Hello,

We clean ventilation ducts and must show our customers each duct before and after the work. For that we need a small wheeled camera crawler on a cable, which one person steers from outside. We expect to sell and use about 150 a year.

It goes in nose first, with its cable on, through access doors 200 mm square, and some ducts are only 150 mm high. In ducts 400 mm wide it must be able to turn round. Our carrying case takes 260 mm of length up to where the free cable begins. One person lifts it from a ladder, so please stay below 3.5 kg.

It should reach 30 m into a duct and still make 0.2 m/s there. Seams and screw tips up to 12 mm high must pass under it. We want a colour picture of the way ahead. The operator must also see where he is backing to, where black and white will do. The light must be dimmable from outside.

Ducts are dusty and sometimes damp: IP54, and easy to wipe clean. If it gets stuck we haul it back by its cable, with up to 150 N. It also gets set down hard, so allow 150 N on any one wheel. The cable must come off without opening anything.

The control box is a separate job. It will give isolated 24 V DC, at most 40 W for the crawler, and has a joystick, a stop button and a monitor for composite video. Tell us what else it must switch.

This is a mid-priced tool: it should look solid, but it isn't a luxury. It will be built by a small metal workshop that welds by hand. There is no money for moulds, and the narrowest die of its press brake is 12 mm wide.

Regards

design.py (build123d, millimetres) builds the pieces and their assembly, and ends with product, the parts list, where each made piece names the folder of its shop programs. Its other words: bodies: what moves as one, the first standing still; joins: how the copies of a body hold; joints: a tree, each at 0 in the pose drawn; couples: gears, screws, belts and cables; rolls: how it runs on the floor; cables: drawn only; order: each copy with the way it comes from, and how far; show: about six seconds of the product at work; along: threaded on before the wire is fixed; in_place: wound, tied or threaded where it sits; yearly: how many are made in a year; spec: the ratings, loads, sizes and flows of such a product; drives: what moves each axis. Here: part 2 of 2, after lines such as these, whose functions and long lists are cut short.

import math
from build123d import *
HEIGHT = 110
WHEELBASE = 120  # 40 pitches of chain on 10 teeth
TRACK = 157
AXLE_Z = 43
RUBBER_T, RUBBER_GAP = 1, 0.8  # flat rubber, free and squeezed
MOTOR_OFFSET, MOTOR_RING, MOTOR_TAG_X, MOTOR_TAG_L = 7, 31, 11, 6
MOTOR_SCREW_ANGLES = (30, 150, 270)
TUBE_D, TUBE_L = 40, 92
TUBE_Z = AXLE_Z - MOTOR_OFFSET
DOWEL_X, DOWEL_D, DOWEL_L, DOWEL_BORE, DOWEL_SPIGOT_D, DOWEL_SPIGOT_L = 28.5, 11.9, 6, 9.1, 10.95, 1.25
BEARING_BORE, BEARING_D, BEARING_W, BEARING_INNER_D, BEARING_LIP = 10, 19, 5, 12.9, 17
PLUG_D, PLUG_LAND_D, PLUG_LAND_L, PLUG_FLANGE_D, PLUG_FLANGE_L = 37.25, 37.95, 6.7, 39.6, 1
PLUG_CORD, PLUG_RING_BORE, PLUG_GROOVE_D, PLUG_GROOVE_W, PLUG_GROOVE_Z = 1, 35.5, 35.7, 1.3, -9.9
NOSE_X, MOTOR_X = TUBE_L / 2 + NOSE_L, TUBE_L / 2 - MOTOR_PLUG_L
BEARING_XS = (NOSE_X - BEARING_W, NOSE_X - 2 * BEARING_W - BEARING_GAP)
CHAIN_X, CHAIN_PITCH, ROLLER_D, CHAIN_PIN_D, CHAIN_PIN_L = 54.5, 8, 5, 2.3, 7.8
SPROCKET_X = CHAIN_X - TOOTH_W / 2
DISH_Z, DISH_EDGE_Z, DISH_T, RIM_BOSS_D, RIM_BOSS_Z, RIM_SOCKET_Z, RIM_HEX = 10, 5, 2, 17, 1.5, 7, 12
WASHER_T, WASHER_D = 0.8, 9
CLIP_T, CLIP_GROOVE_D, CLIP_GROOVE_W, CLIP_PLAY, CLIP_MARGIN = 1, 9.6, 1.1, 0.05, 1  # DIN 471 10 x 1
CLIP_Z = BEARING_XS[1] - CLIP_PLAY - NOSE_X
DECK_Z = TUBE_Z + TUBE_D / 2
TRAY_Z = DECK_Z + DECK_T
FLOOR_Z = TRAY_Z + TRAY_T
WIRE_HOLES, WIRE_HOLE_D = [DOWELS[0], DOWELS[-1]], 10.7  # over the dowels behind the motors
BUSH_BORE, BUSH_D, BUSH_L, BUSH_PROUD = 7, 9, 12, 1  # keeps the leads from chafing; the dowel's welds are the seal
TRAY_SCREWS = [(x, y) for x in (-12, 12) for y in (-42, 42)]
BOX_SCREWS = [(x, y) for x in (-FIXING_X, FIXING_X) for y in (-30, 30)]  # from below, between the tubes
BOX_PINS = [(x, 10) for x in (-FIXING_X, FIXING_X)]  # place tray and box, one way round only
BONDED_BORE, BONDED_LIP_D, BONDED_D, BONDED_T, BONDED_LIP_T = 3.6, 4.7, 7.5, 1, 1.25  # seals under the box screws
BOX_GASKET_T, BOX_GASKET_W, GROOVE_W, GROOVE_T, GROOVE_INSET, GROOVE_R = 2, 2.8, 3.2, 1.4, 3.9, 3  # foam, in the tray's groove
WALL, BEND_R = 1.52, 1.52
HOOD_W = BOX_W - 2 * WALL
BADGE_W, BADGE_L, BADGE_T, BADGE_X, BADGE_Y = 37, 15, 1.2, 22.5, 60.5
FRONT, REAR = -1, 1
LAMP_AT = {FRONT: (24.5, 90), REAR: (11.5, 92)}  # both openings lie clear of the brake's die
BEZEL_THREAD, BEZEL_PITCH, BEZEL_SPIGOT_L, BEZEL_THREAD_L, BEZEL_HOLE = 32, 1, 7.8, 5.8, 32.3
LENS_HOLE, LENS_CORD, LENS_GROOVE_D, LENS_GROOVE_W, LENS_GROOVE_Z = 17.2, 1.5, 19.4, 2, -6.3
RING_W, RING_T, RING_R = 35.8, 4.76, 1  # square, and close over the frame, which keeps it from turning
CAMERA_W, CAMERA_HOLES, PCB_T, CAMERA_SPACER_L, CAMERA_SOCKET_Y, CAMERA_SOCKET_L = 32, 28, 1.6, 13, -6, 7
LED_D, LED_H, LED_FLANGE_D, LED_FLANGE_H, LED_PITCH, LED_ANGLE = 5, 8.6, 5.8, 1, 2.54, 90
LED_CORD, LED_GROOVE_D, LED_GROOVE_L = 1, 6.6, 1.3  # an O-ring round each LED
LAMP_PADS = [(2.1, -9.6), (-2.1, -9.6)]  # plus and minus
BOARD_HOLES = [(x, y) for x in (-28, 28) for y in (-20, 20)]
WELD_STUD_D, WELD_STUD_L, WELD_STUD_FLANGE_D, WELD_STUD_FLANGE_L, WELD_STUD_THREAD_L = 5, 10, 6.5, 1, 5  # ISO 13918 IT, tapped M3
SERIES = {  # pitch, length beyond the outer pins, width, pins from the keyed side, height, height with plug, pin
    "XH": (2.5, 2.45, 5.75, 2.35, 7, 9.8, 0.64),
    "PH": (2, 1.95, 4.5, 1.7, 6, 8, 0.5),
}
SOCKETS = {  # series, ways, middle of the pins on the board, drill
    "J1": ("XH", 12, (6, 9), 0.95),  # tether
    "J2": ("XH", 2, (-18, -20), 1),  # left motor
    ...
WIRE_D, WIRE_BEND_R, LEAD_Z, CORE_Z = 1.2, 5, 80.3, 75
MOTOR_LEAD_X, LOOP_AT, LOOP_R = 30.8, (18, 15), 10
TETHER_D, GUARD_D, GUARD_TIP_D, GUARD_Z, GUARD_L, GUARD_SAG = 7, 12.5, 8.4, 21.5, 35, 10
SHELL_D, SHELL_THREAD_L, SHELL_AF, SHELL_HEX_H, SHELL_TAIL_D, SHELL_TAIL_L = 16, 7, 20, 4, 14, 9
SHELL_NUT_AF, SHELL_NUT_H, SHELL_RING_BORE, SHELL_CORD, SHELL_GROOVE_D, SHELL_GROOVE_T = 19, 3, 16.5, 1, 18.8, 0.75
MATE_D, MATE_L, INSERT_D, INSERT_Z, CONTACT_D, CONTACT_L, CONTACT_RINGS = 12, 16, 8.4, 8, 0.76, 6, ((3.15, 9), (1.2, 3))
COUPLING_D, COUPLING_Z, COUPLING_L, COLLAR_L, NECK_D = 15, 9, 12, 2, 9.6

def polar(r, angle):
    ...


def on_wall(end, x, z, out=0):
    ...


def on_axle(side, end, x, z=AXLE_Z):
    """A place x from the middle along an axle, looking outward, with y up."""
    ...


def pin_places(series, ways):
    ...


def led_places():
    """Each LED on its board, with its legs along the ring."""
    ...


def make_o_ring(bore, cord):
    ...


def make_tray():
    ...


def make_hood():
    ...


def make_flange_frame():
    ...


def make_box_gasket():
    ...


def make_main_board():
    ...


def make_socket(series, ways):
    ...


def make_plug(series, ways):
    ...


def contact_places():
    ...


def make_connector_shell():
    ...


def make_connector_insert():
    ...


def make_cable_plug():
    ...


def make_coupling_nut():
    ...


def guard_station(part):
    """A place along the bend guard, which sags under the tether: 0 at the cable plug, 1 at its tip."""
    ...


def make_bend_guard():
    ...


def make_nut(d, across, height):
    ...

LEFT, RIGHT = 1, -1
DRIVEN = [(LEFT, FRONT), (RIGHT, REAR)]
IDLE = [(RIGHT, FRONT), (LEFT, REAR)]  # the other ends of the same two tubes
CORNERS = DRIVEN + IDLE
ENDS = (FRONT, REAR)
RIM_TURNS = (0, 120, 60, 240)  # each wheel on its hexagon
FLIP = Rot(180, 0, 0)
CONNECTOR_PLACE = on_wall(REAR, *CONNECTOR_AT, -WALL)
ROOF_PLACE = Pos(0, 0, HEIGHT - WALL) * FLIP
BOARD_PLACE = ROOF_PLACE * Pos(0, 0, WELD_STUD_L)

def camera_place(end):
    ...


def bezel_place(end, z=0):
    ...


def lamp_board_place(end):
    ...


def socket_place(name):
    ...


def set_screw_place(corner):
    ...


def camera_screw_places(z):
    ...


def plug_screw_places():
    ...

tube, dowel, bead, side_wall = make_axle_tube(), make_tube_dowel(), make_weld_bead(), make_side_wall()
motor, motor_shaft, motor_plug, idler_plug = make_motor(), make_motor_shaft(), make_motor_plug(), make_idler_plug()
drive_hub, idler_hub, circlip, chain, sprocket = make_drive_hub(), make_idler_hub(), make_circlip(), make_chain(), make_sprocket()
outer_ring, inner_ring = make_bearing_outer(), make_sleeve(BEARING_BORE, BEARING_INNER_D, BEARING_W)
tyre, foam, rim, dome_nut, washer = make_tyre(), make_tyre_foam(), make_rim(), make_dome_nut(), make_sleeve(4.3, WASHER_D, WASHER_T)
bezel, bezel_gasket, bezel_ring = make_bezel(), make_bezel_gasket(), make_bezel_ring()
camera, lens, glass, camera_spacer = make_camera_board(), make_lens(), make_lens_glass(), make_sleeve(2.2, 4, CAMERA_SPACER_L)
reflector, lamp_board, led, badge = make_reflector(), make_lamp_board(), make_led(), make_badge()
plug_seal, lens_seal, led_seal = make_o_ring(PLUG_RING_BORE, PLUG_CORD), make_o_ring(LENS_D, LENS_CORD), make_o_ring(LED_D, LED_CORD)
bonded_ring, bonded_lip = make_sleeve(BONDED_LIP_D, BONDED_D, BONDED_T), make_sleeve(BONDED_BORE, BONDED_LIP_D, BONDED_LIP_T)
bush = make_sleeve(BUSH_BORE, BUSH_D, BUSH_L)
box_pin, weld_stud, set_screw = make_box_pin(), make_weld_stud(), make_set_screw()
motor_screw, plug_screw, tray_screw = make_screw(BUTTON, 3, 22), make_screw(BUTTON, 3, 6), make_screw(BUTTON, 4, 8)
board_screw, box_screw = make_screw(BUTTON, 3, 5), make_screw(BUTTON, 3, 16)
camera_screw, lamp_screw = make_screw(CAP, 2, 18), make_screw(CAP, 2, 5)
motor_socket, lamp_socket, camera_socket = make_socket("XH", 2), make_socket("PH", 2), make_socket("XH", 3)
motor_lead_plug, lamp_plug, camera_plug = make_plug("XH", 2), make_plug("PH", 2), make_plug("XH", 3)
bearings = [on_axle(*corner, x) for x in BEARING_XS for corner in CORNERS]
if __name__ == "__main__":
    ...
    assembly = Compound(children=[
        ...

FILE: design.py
        *[on_axle(*corner, TUBE_L / 2 + PLUG_GROOVE_Z + PLUG_GROOVE_W / 2, TUBE_Z) * plug_seal for corner in CORNERS],  # Plug seal
        *[place * plug_screw for place in plug_screw_places()],  # Plug screw
        *[on_axle(*corner, MOTOR_X) * motor for corner in DRIVEN],  # Gearmotor
        *[on_axle(*corner, MOTOR_X) * motor_shaft for corner in DRIVEN],  # Gearmotor shaft
        *[on_axle(*corner, TUBE_L / 2 + PLUG_FLANGE_L, TUBE_Z) * Pos(*polar(MOTOR_RING / 2, a)) * motor_screw for corner in DRIVEN for a in MOTOR_SCREW_ANGLES],  # Motor screw
        *[place * outer_ring for place in bearings],  # Bearing outer ring
        *[place * inner_ring for place in bearings],  # Bearing inner ring
        *[on_axle(*corner, NOSE_X) * drive_hub for corner in DRIVEN],  # Drive hub
        *[on_axle(*corner, NOSE_X) * idler_hub for corner in IDLE],  # Idler hub
        *[on_axle(*corner, NOSE_X + CLIP_Z - CLIP_T) * circlip for corner in CORNERS],  # Circlip
        *[on_axle(*corner, SPROCKET_X) * sprocket for corner in CORNERS],  # Sprocket
        *[set_screw_place(corner) * set_screw for corner in CORNERS],  # Set screw
        *[on_axle(side, 0, CHAIN_X) * chain for side in (LEFT, RIGHT)],  # Chain
        *[on_axle(*corner, TRACK / 2) * Rot(0, 0, turn) * rim for corner, turn in zip(CORNERS, RIM_TURNS)],  # Rim
        *[on_axle(*corner, TRACK / 2) * foam for corner in CORNERS],  # Tyre foam
        *[on_axle(*corner, TRACK / 2) * tyre for corner in CORNERS],  # Tyre
        *[on_axle(*corner, TRACK / 2 + DISH_Z) * washer for corner in CORNERS],  # Wheel washer
        *[on_axle(*corner, TRACK / 2 + DISH_Z + WASHER_T) * dome_nut for corner in CORNERS],  # Dome nut
        *[Pos(x, y, DECK_Z) * box_pin for x, y in BOX_PINS],  # Box pin
        Pos(0, 0, TRAY_Z) * make_tray(),  # Tray-1
        *[Pos(x, y, FLOOR_Z) * tray_screw for x, y in TRAY_SCREWS],  # Tray screw
        *[Pos(x, y, FLOOR_Z + BUSH_PROUD - BUSH_L) * bush for x, y in WIRE_HOLES],  # Lead bush
        Pos(0, 0, FLOOR_Z - GROOVE_T) * make_box_gasket(),  # Box gasket-1
        Pos(0, 0, FLOOR_Z) * make_hood(),  # Hood-1
        *[on_axle(side, 0, HOOD_W / 2, FLOOR_Z) * side_wall for side in (LEFT, RIGHT)],  # Side wall
        Pos(0, 0, FLOOR_Z) * make_flange_frame(),  # Flange frame-1
        *[Pos(x, y, DECK_Z - BONDED_T) * bonded_ring for x, y in BOX_SCREWS],  # Bonded seal ring
        *[Pos(x, y, DECK_Z - (BONDED_T + BONDED_LIP_T) / 2) * bonded_lip for x, y in BOX_SCREWS],  # Bonded seal lip
        *[Pos(x, y, DECK_Z - BONDED_T) * FLIP * box_screw for x, y in BOX_SCREWS],  # Box screw
        *[Pos(BADGE_X, end * BADGE_Y, HEIGHT) * badge for end in ENDS],  # Badge
        *[ROOF_PLACE * Pos(x, y) * weld_stud for x, y in BOARD_HOLES],  # Weld stud
        BOARD_PLACE * make_main_board(),  # Main board-1
        *[BOARD_PLACE * Pos(x, y, PCB_T) * board_screw for x, y in BOARD_HOLES],  # Board screw
        socket_place("J1") * make_socket("XH", 12),  # Tether socket-1
        socket_place("J1") * make_plug("XH", 12),  # Tether plug-1
        *[socket_place(name) * motor_socket for name in ("J2", "J3")],  # Motor socket
        *[socket_place(name) * motor_lead_plug for name in ("J2", "J3")],  # Motor lead plug
        *[socket_place(name) * lamp_socket for name in ("J4", "J5")],  # Lamp socket
        *[socket_place(name) * lamp_plug for name in ("J4", "J5")],  # Lamp plug
        *[socket_place(name) * camera_socket for name in ("J6", "J7")],  # Camera socket
        *[socket_place(name) * camera_plug for name in ("J6", "J7")],  # Camera plug
        *[bezel_place(end) * bezel for end in ENDS],  # Bezel
        *[bezel_place(end, -(RUBBER_GAP + RUBBER_T) / 2) * bezel_gasket for end in ENDS],  # Bezel gasket
        *[bezel_place(end, -RUBBER_GAP - WALL - RING_T) * bezel_ring for end in ENDS],  # Bezel ring
        *[bezel_place(end, LENS_GROOVE_Z + LENS_GROOVE_W / 2) * lens_seal for end in ENDS],  # Lens seal
        camera_place(FRONT) * camera,  # Front camera-1
        camera_place(FRONT) * lens,  # Front lens-1
        camera_place(FRONT) * glass,  # Front lens glass-1
        camera_place(REAR) * camera,  # Rear camera-1
        camera_place(REAR) * lens,  # Rear lens-1
        camera_place(REAR) * glass,  # Rear lens glass-1
        *[place * camera_spacer for place in camera_screw_places(0)],  # Camera spacer
        *[place * FLIP * camera_screw for place in camera_screw_places(-PCB_T)],  # Camera screw
        *[on_wall(end, *LAMP_AT[end], -WALL) * reflector for end in ENDS],  # Reflector
        *[lamp_board_place(end) * lamp_board for end in ENDS],  # Lamp board
        *[lamp_board_place(end) * Pos(0, 0, PCB_T) * place * led for end in ENDS for place in led_places()],  # LED
        *[lamp_board_place(end) * Pos(0, 0, PCB_T + LED_FLANGE_H + LED_GROOVE_L / 2) * place * led_seal for end in ENDS for place in led_places()],  # LED seal
        *[lamp_board_place(end) * FLIP * lamp_screw for end in ENDS],  # Lamp screw
        CONNECTOR_PLACE * make_connector_shell(),  # Connector shell-1
        CONNECTOR_PLACE * make_connector_insert(),  # Connector insert-1
        CONNECTOR_PLACE * Pos(0, 0, -SHELL_GROOVE_T / 2) * make_o_ring(SHELL_RING_BORE, SHELL_CORD),  # Connector seal-1
        CONNECTOR_PLACE * Pos(0, 0, WALL) * make_nut(SHELL_D, SHELL_NUT_AF, SHELL_NUT_H),  # Connector nut-1
        CONNECTOR_PLACE * make_cable_plug(),  # Cable plug-1
        CONNECTOR_PLACE * make_coupling_nut(),  # Coupling nut-1
        CONNECTOR_PLACE * make_bend_guard(),  # Bend guard-1
    ])


# ---------------------------------------------------------------- wiring

def route(d, finish, *stations):
    return {"d": d, "finish": finish, "through": [["chassis", list(at), list(way)] for at, way in stations]}


def into_plug(name, pin, way, z):
    """The last three stations of a wire that comes along y at the height z: it turns up, and rises into its cavity."""
    series, ways = SOCKETS[name][:2]
    at = (socket_place(name) * Pos(*pin_places(series, ways)[pin], SERIES[series][5] - 1)).position
    return (Vector(at.X, at.Y - way * WIRE_BEND_R, z), (0, way, 0)), ((at.X, at.Y, z + WIRE_BEND_R), (0, 0, 1)), (at, (0, 0, 1))


def tether():
    guard = [Plane(CONNECTOR_PLACE * guard_station(part).location) for part in (0, 0.5, 1)]
    outside = [((34, 155, 66), (0.25, 1, -0.05)), ((56, 207, 66), (0.6, 1, 0)), ((117, 270, 66), (1.3, 1, 0))]
    return route(TETHER_D, "black rubber", *[(p.origin, p.z_dir) for p in guard], *outside)


def connector_leads():
    colours = ("white", "grey", "white", "grey", "orange", "violet", "brown", "blue", "red", "black", "yellow", "green")
    starts = sorted(((CONNECTOR_PLACE * Pos(x, y, -SHELL_TAIL_L)).position for x, y in contact_places()), key=lambda at: at.X)
    return [route(WIRE_D, f"{colour} plastic", (start, (0, -1, 0)), *into_plug("J1", pin, -1, CORE_Z))
            for pin, (start, colour) in enumerate(zip(starts, colours))]


def motor_leads():
    """Up through a dowel, then one turn on the tray: the box lifts 100 mm before these two plugs are drawn."""
    leads = []
    for end, name in zip(ENDS, ("J2", "J3")):
        y, bend, low = end * WHEELBASE / 2, FLOOR_Z - 2, FLOOR_Z + 0.6 * WIRE_D
        for pin, (s, colour) in enumerate(((-1, "red"), (1, "black"))):
            lane = s * WIRE_D * 0.75
            x, r = end * (DOWEL_X + 1) + lane, LOOP_R + end * lane
            stations = [
                ((end * MOTOR_LEAD_X, y + s * MOTOR_TAG_X, TUBE_Z + 1.5), (0, 0, 1)),
                ((x, y, DECK_Z - 1), (0, 0, 1)),
                ((x, y, bend), (0, 0, 1)),
                ((x, y - end * WIRE_BEND_R, bend + WIRE_BEND_R), (0, -end, 0))]
            for quarter in range(5):
                c, n = polar(1, 90 * quarter)
                stations.append(((end * (LOOP_AT[0] + r * c), end * (LOOP_AT[1] - r * n), low + quarter * WIRE_D / 2), (-end * n, -end * c, 0)))
            leads.append(route(WIRE_D, f"{colour} plastic", *stations, *into_plug(name, pin, -end, low + 2 * WIRE_D)))
    return leads


def box_leads():
    """Lamp and camera leads stay in the box; each is laid with half a twist."""
    leads = []
    for end, lamp, cam in zip(ENDS, ("J4", "J5"), ("J6", "J7")):
        starts = [(lamp, pin, lamp_board_place(end) * Pos(x, y), colour) for pin, ((x, y), colour) in enumerate(zip(LAMP_PADS, ("red", "black")))]
        starts += [(cam, pin, camera_place(end) * Pos((pin - 1) * 2, CAMERA_SOCKET_Y, -PCB_T - CAMERA_SOCKET_L), colour) for pin, colour in enumerate(("red", "black", "yellow"))]
        for name, pin, place, colour in starts:
            start, last = place.position, into_plug(name, pin, -end, LEAD_Z)
            middle = (start + last[0][0]) / 2 + (0, 0, (pin - (SOCKETS[name][1] - 1) / 2) * 1.5 * WIRE_D)
            leads.append(route(WIRE_D, f"{colour} plastic", (start, (0, -end, 0)), (middle, last[0][0] - start), *last))
    return leads


# ---------------------------------------------------------------- product

def copies(name, *numbers):
    return [f"{name}-{n}" for n in numbers]


def span(name, first, last):
    return copies(name, *range(first, last + 1))


def put(names, way=(0, 0, 1), travel=40):
    return {"put": [names] if isinstance(names, str) else names, "from": list(way), "travel": travel}


def thread(male, d, pitch, start, end):
    return {"male": male, "d": d, "pitch": pitch, "from": list(start), "to": list(end)}


def made(folder, material, finish, **more):
    return {"folder": folder, "material": material, "finish": finish, **more}


def bought(name, material, finish, grams, **more):
    return {"bought": name, "material": material, "finish": finish, "grams": grams, **more}


def cartridge_steps(n):
    """One corner, built on the bench; a motor is centred by its shaft in the hub while its screws are tightened."""
    corner = CORNERS[n - 1]
    out, driven = Vector(corner[0], 0, 0), corner in DRIVEN
    plug, hub = PLUGS[n - 1], HUBS[n - 1]
    motor = [put([f"Gearmotor-{n}", f"Gearmotor shaft-{n}"], -out, 30), put(span("Motor screw", 3 * n - 2, 3 * n), out, 28)]
    return [
        {"group": f"cartridge {n}", "steps": [
            {"put": [plug]},
            put([f"Bearing outer ring-{n}", f"Bearing inner ring-{n}"], out, 10),
            put([f"Bearing outer ring-{n + 4}", f"Bearing inner ring-{n + 4}"], -out, 18),
            put(f"Plug seal-{n}", -out, 15),
            put(hub, out, 22),
            put(f"Circlip-{n}", -out, 15),
            *(motor if driven else []),
            put(f"Sprocket-{n}", out, 45),
            put(f"Set screw-{n}", Plane(set_screw_place(corner)).z_dir, 10)]},
        put(f"@cartridge {n}", out, 85 if driven else 20),
        *[put(f"Plug screw-{k + 1}", Plane(plug_screw_places()[k]).z_dir, 12) for k in (2 * n - 2, 2 * n - 1)]]


def wall_steps(n):
    """Lamp and camera of one end, through the box's open bottom, and its bezel from outside."""
    end, name = ENDS[n - 1], ("Front", "Rear")[n - 1]
    out = Vector(0, end, 0)
    through_opening = lambda back, across: [list(-out * back), [across, 0, 0], [0, 0, -60]]
    return [
        {"group": f"lamp {n}", "steps": [
            {"put": [f"Lamp board-{n}"]},
            put(span("LED", 3 * n - 2, 3 * n), out, 10),
            put(span("LED seal", 3 * n - 2, 3 * n), out, 10),
            put(f"Reflector-{n}", out, 15),
            put(f"Lamp screw-{n}", -out, 10)]},
        {"put": [f"@lamp {n}"], "path": through_opening(12, -5)},
        # On the bench a spare bezel centres the lens while the screws are tightened; with that taken off, the lens is focused and locked
        {"group": f"camera {n}", "steps": [
            {"put": [f"Bezel ring-{n}"]},
            put(span("Camera spacer", 4 * n - 3, 4 * n), -out, 10),
            put([f"{name} camera-1", f"{name} lens-1", f"{name} lens glass-1"], -out, 25),
            put(span("Camera screw", 4 * n - 3, 4 * n), -out, 25)]},
        {"put": [f"@camera {n}"], "path": through_opening(15, 5)},  # its ring stands on the frame until the bezel is screwed in
        {"group": f"bezel {n}", "steps": [{"put": [f"Bezel-{n}"]}, put(f"Lens seal-{n}", -out, 10), put(f"Bezel gasket-{n}", -out, 12)]},
        put(f"@bezel {n}", out, 15)]


def wheel_steps(n):
    out = (CORNERS[n - 1][0], 0, 0)
    return [put([f"Rim-{n}", f"Tyre foam-{n}", f"Tyre-{n}"], out), put(f"Wheel washer-{n}", out, 15), put(f"Dome nut-{n}", out, 15)]


PLUGS, HUBS = span("Motor plug", 1, 2) + span("Idler plug", 1, 2), span("Drive hub", 1, 2) + span("Idler hub", 1, 2)
WHEEL_NAMES = ("front left wheel", "rear right wheel", "front right wheel", "rear left wheel")
SOCKET_PAIRS = [("Tether socket-1", "Tether plug-1")] + [
    (f"{socket}-{n}", f"{plug}-{n}") for socket, plug in (("Motor socket", "Motor lead plug"), ("Lamp socket", "Lamp plug"), ("Camera socket", "Camera plug")) for n in (1, 2)]
BEARING = "ball bearing 6800-2RS, 10 x 19 x 5, sealed both sides"
GEARMOTOR = "gear motor 37 mm, 24 V, 60 rpm, 0.5 N m"
WHEEL = "1:10 buggy wheel 86 x 32, spike tyre glued on, 12 mm hexagon"
COLOUR_CAMERA = "colour board camera 32 x 32, composite video, 12 V 1 W, with M12 lens 2.8 mm"
MONO_CAMERA = "monochrome board camera 32 x 32, composite video, 12 V 1 W, with M12 lens 2.8 mm"
BONDED_SEAL = "bonded seal M3, 3.6 x 7.5 x 1, stainless and nitrile"
CONNECTOR = "circular connector M12 A, 12 pins, male, panel, rear mount, with leads, 30 V, 1.5 A, IP67"
CABLE_PLUG = "cable plug M12 A, 12 sockets, moulded on to cable and aramid, with bend guard, 30 V, 1.5 A, IP67"
STAINLESS, POLISHED = "stainless steel 304", "polished stainless steel"

product = {
    "name": "Duct inspection camera crawler",
    "yearly": 150,
    "pieces": {
        "Deck": made("deck", "mild steel S235", "black paint"),
        "Axle tube": made("axle_tube", "mild steel S235", "black paint"),
        "Tube dowel": made("tube_dowel", "mild steel S235", "black paint"),
        "Motor plug": made("motor_plug", "aluminium 6061-T6", "black anodised"),
        "Idler plug": made("idler_plug", "aluminium 6061-T6", "black anodised"),
        "Drive hub": made("drive_hub", "free-cutting steel 11SMnPb30", "blackened steel"),
        "Idler hub": made("idler_hub", "free-cutting steel 11SMnPb30", "blackened steel"),
        "Sprocket": made("sprocket", "steel C45", "blackened steel"),
        "Tray": made("tray", STAINLESS, POLISHED),
        "Hood": made("hood", STAINLESS, POLISHED),
        "Side wall": made("side_wall", STAINLESS, POLISHED),
        "Flange frame": made("flange_frame", STAINLESS, "stainless steel"),
        "Box gasket": made("box_gasket", "foam", "black foam"),
        "Bezel": made("bezel", "acetal (POM)", "black plastic", threads=[thread(True, BEZEL_THREAD, BEZEL_PITCH, (0, 0, -BEZEL_SPIGOT_L), (0, 0, BEZEL_THREAD_L - BEZEL_SPIGOT_L))]),
        "Bezel gasket": made("bezel_gasket", "rubber EPDM", "black rubber"),
        "Bezel ring": made("bezel_ring", "aluminium 6061-T6", "aluminium", threads=[thread(False, BEZEL_THREAD, BEZEL_PITCH, (0, 0, 0), (0, 0, RING_T))]),
        "Reflector": made("reflector", "aluminium 6061-T6", "polished aluminium"),
        "Lamp board": made("lamp_board", "FR4", "white plastic"),
        "Main board": made("main_board", "FR4", "green plastic"),
        "Weld bead": bought("welding wire ISO 636 W3Si1, laid as a bead", "mild steel S235", "black paint", 3),
        "Gearmotor": bought(GEARMOTOR, "steel", "zinc steel", 158, threads=[
            thread(False, 3, 0.5, (x, y - MOTOR_OFFSET, 0), (x, y - MOTOR_OFFSET, -3)) for x, y in (polar(MOTOR_RING / 2, a) for a in range(30, 360, 60))]),
        "Gearmotor shaft": bought(GEARMOTOR, "steel", "steel", 7),
        "Bearing outer ring": {"bought": BEARING, "material": "steel", "finish": "steel"},
        "Bearing inner ring": {"bought": BEARING, "material": "steel", "finish": "steel"},
        "Circlip": bought("shaft circlip DIN 471 10 x 1, groove 9.6 x 1.1", "spring steel", "blackened spring steel", 0.4, flexible=True),
        "Chain": bought("roller chain 05B-1, simplex, 40 pitches", "steel", "#4a423c steel", 58),
        "Rim": bought(WHEEL, "PA6", "#f4f0e4 plastic", 16),
        "Tyre foam": bought(WHEEL, "foam", "grey foam", 2),
        "Tyre": bought(WHEEL, "rubber NR", "black rubber", 38),
        "Wheel washer": {"bought": "ISO7089 M4", "finish": "stainless steel"},
        "Dome nut": {"bought": "DIN1587 M4", "finish": "chrome"},
        "Plug seal": {"bought": "ORING 35.5x1"},
        "Lens seal": {"bought": "ORING 17x1.5"},
        "LED seal": {"bought": "ORING 5x1"},
        "Plug screw": {"bought": "ISO7380 M3x6", "finish": "blackened steel"},
        "Motor screw": {"bought": "ISO7380 M3x22", "finish": "stainless steel"},
        "Set screw": {"bought": "ISO4026 M3x3"},
        "Tray screw": {"bought": "ISO7380 M4x8"},
        "Board screw": {"bought": "ISO7380 M3x5"},
        "Box screw": {"bought": "ISO7380 M3x16", "finish": "stainless steel"},
        "Box pin": {"bought": "ISO2338 3x12"},
        "Camera screw": {"bought": "ISO4762 M2x18"},
        "Lamp screw": {"bought": "ISO4762 M2x5"},
        "Weld stud": bought("weld stud 5 x 10, tapped M3, ISO 13918 IT, stainless", STAINLESS, "stainless steel", 1.4, threads=[
            thread(False, 3, 0.5, (0, 0, WELD_STUD_L), (0, 0, WELD_STUD_L - WELD_STUD_THREAD_L))]),
        "Bonded seal ring": bought(BONDED_SEAL, STAINLESS, "stainless steel", 0.2),
        "Bonded seal lip": bought(BONDED_SEAL, "rubber NBR", "black rubber", 0.01),
        "Camera spacer": bought("round spacer M2 x 13, bore 2.2, outside 4, nylon", "PA6", "white plastic", 0.13),
        "Lead bush": bought("silicone tubing 7 x 9, cut to 12", "silicone", "black rubber", 0.35),
        "Front camera": bought(COLOUR_CAMERA, "FR4", "green plastic", 6),
        "Front lens": bought(COLOUR_CAMERA, "ABS", "black plastic", 7),
        "Front lens glass": bought(COLOUR_CAMERA, "glass", "#4a1420 plastic", 1),
        "Rear camera": bought(MONO_CAMERA, "FR4", "green plastic", 6),
        "Rear lens": bought(MONO_CAMERA, "ABS", "black plastic", 7),
        "Rear lens glass": bought(MONO_CAMERA, "glass", "#4a1420 plastic", 1),
        "LED": bought("LED 5 mm, white, 3.1 V 20 mA", "epoxy", "#bfe6f8 plastic", 0.3),
        "Tether socket": bought("JST XH header, 12 ways, 3 A", "PA6", "white plastic", 1.3),
        "Tether plug": bought("JST XH crimp plug, 12 ways, 3 A", "PA6", "white plastic", 1),
        "Motor socket": bought("JST XH header, 2 ways, 3 A", "PA6", "white plastic", 0.3),
        "Motor lead plug": bought("JST XH crimp plug, 2 ways, 3 A", "PA6", "white plastic", 0.2),
        "Lamp socket": bought("JST PH header, 2 ways, 2 A", "PA6", "white plastic", 0.15),
        "Lamp plug": bought("JST PH crimp plug, 2 ways, 2 A", "PA6", "white plastic", 0.1),
        "Camera socket": bought("JST XH header, 3 ways, 3 A", "PA6", "white plastic", 0.4),
        "Camera plug": bought("JST XH crimp plug, 3 ways, 3 A", "PA6", "white plastic", 0.3),
        "Connector shell": bought(CONNECTOR, "brass", "nickel-plated", 22, threads=[
            thread(True, SHELL_D, 1.5, (0, 0, 0), (0, 0, SHELL_THREAD_L)), thread(True, MATE_D, 1, (0, 0, SHELL_THREAD_L), (0, 0, MATE_L))]),
        "Connector insert": bought(CONNECTOR, "PA6", "black plastic", 2),
        "Connector seal": {"bought": "ORING 16.5x1"},
        "Connector nut": bought(CONNECTOR, "brass", "nickel-plated", 2.8, threads=[thread(False, SHELL_D, 1.5, (0, 0, 0), (0, 0, SHELL_NUT_H))]),
        "Cable plug": bought(CABLE_PLUG, "PA6-GF30", "black plastic", 2),
        "Coupling nut": bought(CABLE_PLUG, "brass", "nickel-plated", 7, threads=[thread(False, MATE_D, 1, (0, 0, COUPLING_Z), (0, 0, MATE_L + COLLAR_L))]),
        "Bend guard": bought(CABLE_PLUG, "TPU", "black rubber", 3),
        "Badge": bought("self-adhesive domed label 37 x 15", "TPU", "#9aa0b4 plastic", 0.7),
    },
    "bodies": {
        "chassis": ["Deck-1"],
        **{name: [f"{piece}-{n}" for piece in ("Sprocket", "Set screw", "Circlip", "Rim", "Tyre foam", "Tyre", "Wheel washer", "Dome nut")]
           + [HUBS[n - 1], *copies("Bearing inner ring", n, n + 4)] + ([f"Gearmotor shaft-{n}"] if n < 3 else [])
           for n, name in enumerate(WHEEL_NAMES, 1)},
    },
    # Every screw and nut gets medium-strength locking sealant, which also closes the tapped holes through the deck; only the
    # motor screws' is listed
    "joins": [
        # TIG: each dowel all round, first to its tube and then in the deck's countersink, dressed flush; then the beads at mid-span
        *[[f"Tube dowel-{n}", part, "weld"] for n in range(1, 5) for part in (f"Axle tube-{2 - n % 2}", "Deck-1")],
        *[[f"Weld bead-{n}", part, "weld"] for n in range(1, 5) for part in (f"Axle tube-{(n + 1) // 2}", "Deck-1")],
        *[["Hood-1", side, "weld"] for side in span("Side wall", 1, 2)],  # TIG, outside corners, dressed
        *[["Flange frame-1", part, "weld"] for part in ("Hood-1", *span("Side wall", 1, 2))],  # TIG, on a flat table and from below only, then faced
        *[[stud, "Hood-1", "weld"] for stud in span("Weld stud", 1, 4)],  # capacitor discharge
        *[[pin, "Deck-1", "press"] for pin in span("Box pin", 1, 2)],
        *[[f"Bearing outer ring-{n}", plug, "press"] for n, plug in enumerate(2 * PLUGS, 1)],
        *[[f"Bearing inner ring-{n}", hub, "glue"] for n, hub in enumerate(2 * HUBS, 1)],  # removable retaining compound
        *[[f"Motor screw-{n}", f"Motor plug-{(n + 2) // 3}", "glue"] for n in range(1, 7)],
        ["Tray-1", "Deck-1", "glue"],  # a film of flange sealant, which only seals: the screws hold
        ["Lead bush-1", "Tube dowel-1", "glue"], ["Lead bush-2", "Tube dowel-4", "glue"],  # silicone adhesive
        ["Box gasket-1", "Tray-1", "glue"],  # its own adhesive backing
        *[[part, "Hood-1", "glue"] for part in span("Reflector", 1, 2) + span("Badge", 1, 2)],  # epoxy; the badges' own adhesive
        *[[f"LED-{n}", f"Lamp board-{(n + 2) // 3}", "solder"] for n in range(1, 7)],
        *[[socket, "Main board-1", "solder"] for socket, _ in SOCKET_PAIRS],
        *[[plug, socket, "press"] for socket, plug in SOCKET_PAIRS],  # sprung contacts and a friction latch
    ],
    "joints": [
        {"name": name, "type": "hinge", "on": "chassis", "moves": name, "at": [side * (sum(BEARING_XS) + BEARING_W) / 2, end * WHEELBASE / 2, AXLE_Z], "axis": [1, 0, 0]}
        for name, (side, end) in zip(WHEEL_NAMES, CORNERS)],
    "couples": [
        {"follows": "rear left wheel", "drive": "front left wheel", "between": ["Sprocket-4", "Sprocket-1"], "belt": "Chain-1"},
        {"follows": "front right wheel", "drive": "rear right wheel", "between": ["Sprocket-3", "Sprocket-2"], "belt": "Chain-2"},
    ],
    "drives": [  # 55 rpm (0.25 m/s) on the level with little tether out, 42 rpm at rated torque; the bridges' 0.7 A limit sets the peak
        {"joint": WHEEL_NAMES[n - 1], "by": [f"Gearmotor-{n}", f"Gearmotor shaft-{n}"], "rated": 0.5, "peak": 1.2, "speed": 330} for n in (1, 2)],
    "rolls": {"along": [0, -1, 0], "wheels": [[name, f"Tyre-{n}"] for n, name in enumerate(WHEEL_NAMES, 1)]},
    # Supply. The control box (230 V in, isolated 24 V 2.5 A out, joystick, stop button, monitor) is a cabinet of its own at
    # the far end of the 30 m tether. Its stop button cuts both H-bridges and leaves the video on. The tether plugs into the
    # M12 connector in the rear wall, whose twelve leads end in J1.
    #   J1.1, 2    rear video, 75 ohm coaxial, from J7.3;  J1.3, 4  front video, from J6.3
    #   J1.5, 6    right H-bridge, +-24 V, limited to 0.7 A (stall 1 A), through resettable fuse F3: J3, rear gearmotor, right wheels
    #   J1.7, 8    left H-bridge, the same, through F4: J2, front gearmotor, left wheels
    #   J1.9, 10   24 V 0.1 A, through fuse F1 and diode D1 to step-down U1: 12 V, 0.17 A for both cameras, 1 A at most, on J6 and J7
    #   J1.11, 12  dimmer, 0 to 24 V 40 mA, through fuse F2: J4 front lamp, J5 rear lamp
    # F3 and F4 hold 0.3 A, the motors' rated current, pass short peaks, and trip from 0.6 A: a jammed motor is cut off before it is hot.
    # Cores are 0.35 mm2, the connector bears 1.5 A and the plugs 3 A, the lamps' 2 A. There are no brakes or encoders: the bridges short the windings at rest.
    "cables": [tether(), *connector_leads(), *motor_leads(), *box_leads()],
    "order": [
        {"put": ["Deck-1"]},
        *[{"group": f"tube {n}", "steps": [{"put": [f"Axle tube-{n}"]}, put(copies("Tube dowel", n, n + 2), travel=10)]} for n in (1, 2)],
        *[put(f"@tube {n}", (0, 0, -1)) for n in (1, 2)],
        *[put(span("Weld bead", 2 * n - 1, 2 * n), (0, end, 0), 15) for n, end in enumerate(ENDS, 1)],
        put(span("Box pin", 1, 2), travel=20),
        *[step for n in range(1, 5) for step in cartridge_steps(n)],
        # Each chain is laid on open and closed by its connecting link; then its idler plug is turned to leave 2 mm of slack
        {"put": span("Chain", 1, 2), "in_place": "wound"},
        put("Tray-1"),
        put(span("Tray screw", 1, 4), travel=20),
        put(span("Lead bush", 1, 2), travel=15),
        put("Box gasket-1"),
        {"group": "box", "steps": [
            {"put": ["Hood-1"]},
            put(span("Weld stud", 1, 4), (0, 0, -1), 50),
            put("Side wall-1", (1, 0, 0), 15),
            put("Side wall-2", (-1, 0, 0), 15),
            put("Flange frame-1", (0, 0, -1), 15),
            {"group": "connector", "steps": [{"put": ["Connector shell-1", "Connector insert-1"]}, put("Connector seal-1", (0, 1, 0), 20)]},
            {"put": ["@connector"], "path": [[0, -22, 0], [-15, 0, 0], [0, 0, -40]]},
            put("Connector nut-1", (0, 1, 0), 20),
            *wall_steps(1), *wall_steps(2),
            {"group": "board", "steps": [{"put": ["Main board-1"]}, put([socket for socket, _ in SOCKET_PAIRS], (0, 0, -1), 12)]},
            put("@board", (0, 0, -1), 45),
            put(span("Board screw", 1, 4), (0, 0, -1)),
            put([plug for _, plug in SOCKET_PAIRS], (0, 0, -1))]},  # the motors' two last, with the box lying beside the chassis
        put("@box"),
        *[put(copies("Bonded seal ring", n) + copies("Bonded seal lip", n), (0, 0, -1), 10) for n in range(1, 5)],
        put(span("Box screw", 1, 4), (0, 0, -1), 25),
        *[step for n in range(1, 5) for step in wheel_steps(n)],
        put(span("Badge", 1, 2), travel=10),
        put(["Cable plug-1", "Coupling nut-1", "Bend guard-1"], (0, 1, 0), 15),
    ],
    "show": [
        {"light": True, "seconds": 0.5},
        {"move": {"roll": 260}, "seconds": 2},
        {"move": {"roll": 380}, "seconds": 1},
        {"move": {"roll": 0}, "seconds": 2.5},
    ],
    "spec": {
        "size": [190, 230, 110], "grams": 3000,
        "volts": 24, "watts": 40, "ip": 54,
        "loads": [{"on": "Coupling nut-1", "newtons": 150, "way": [0, 1, 0], "at": list((CONNECTOR_PLACE * Pos(0, 0, MATE_L + COLLAR_L)).position)}],  # hauled back by its tether
    },
}
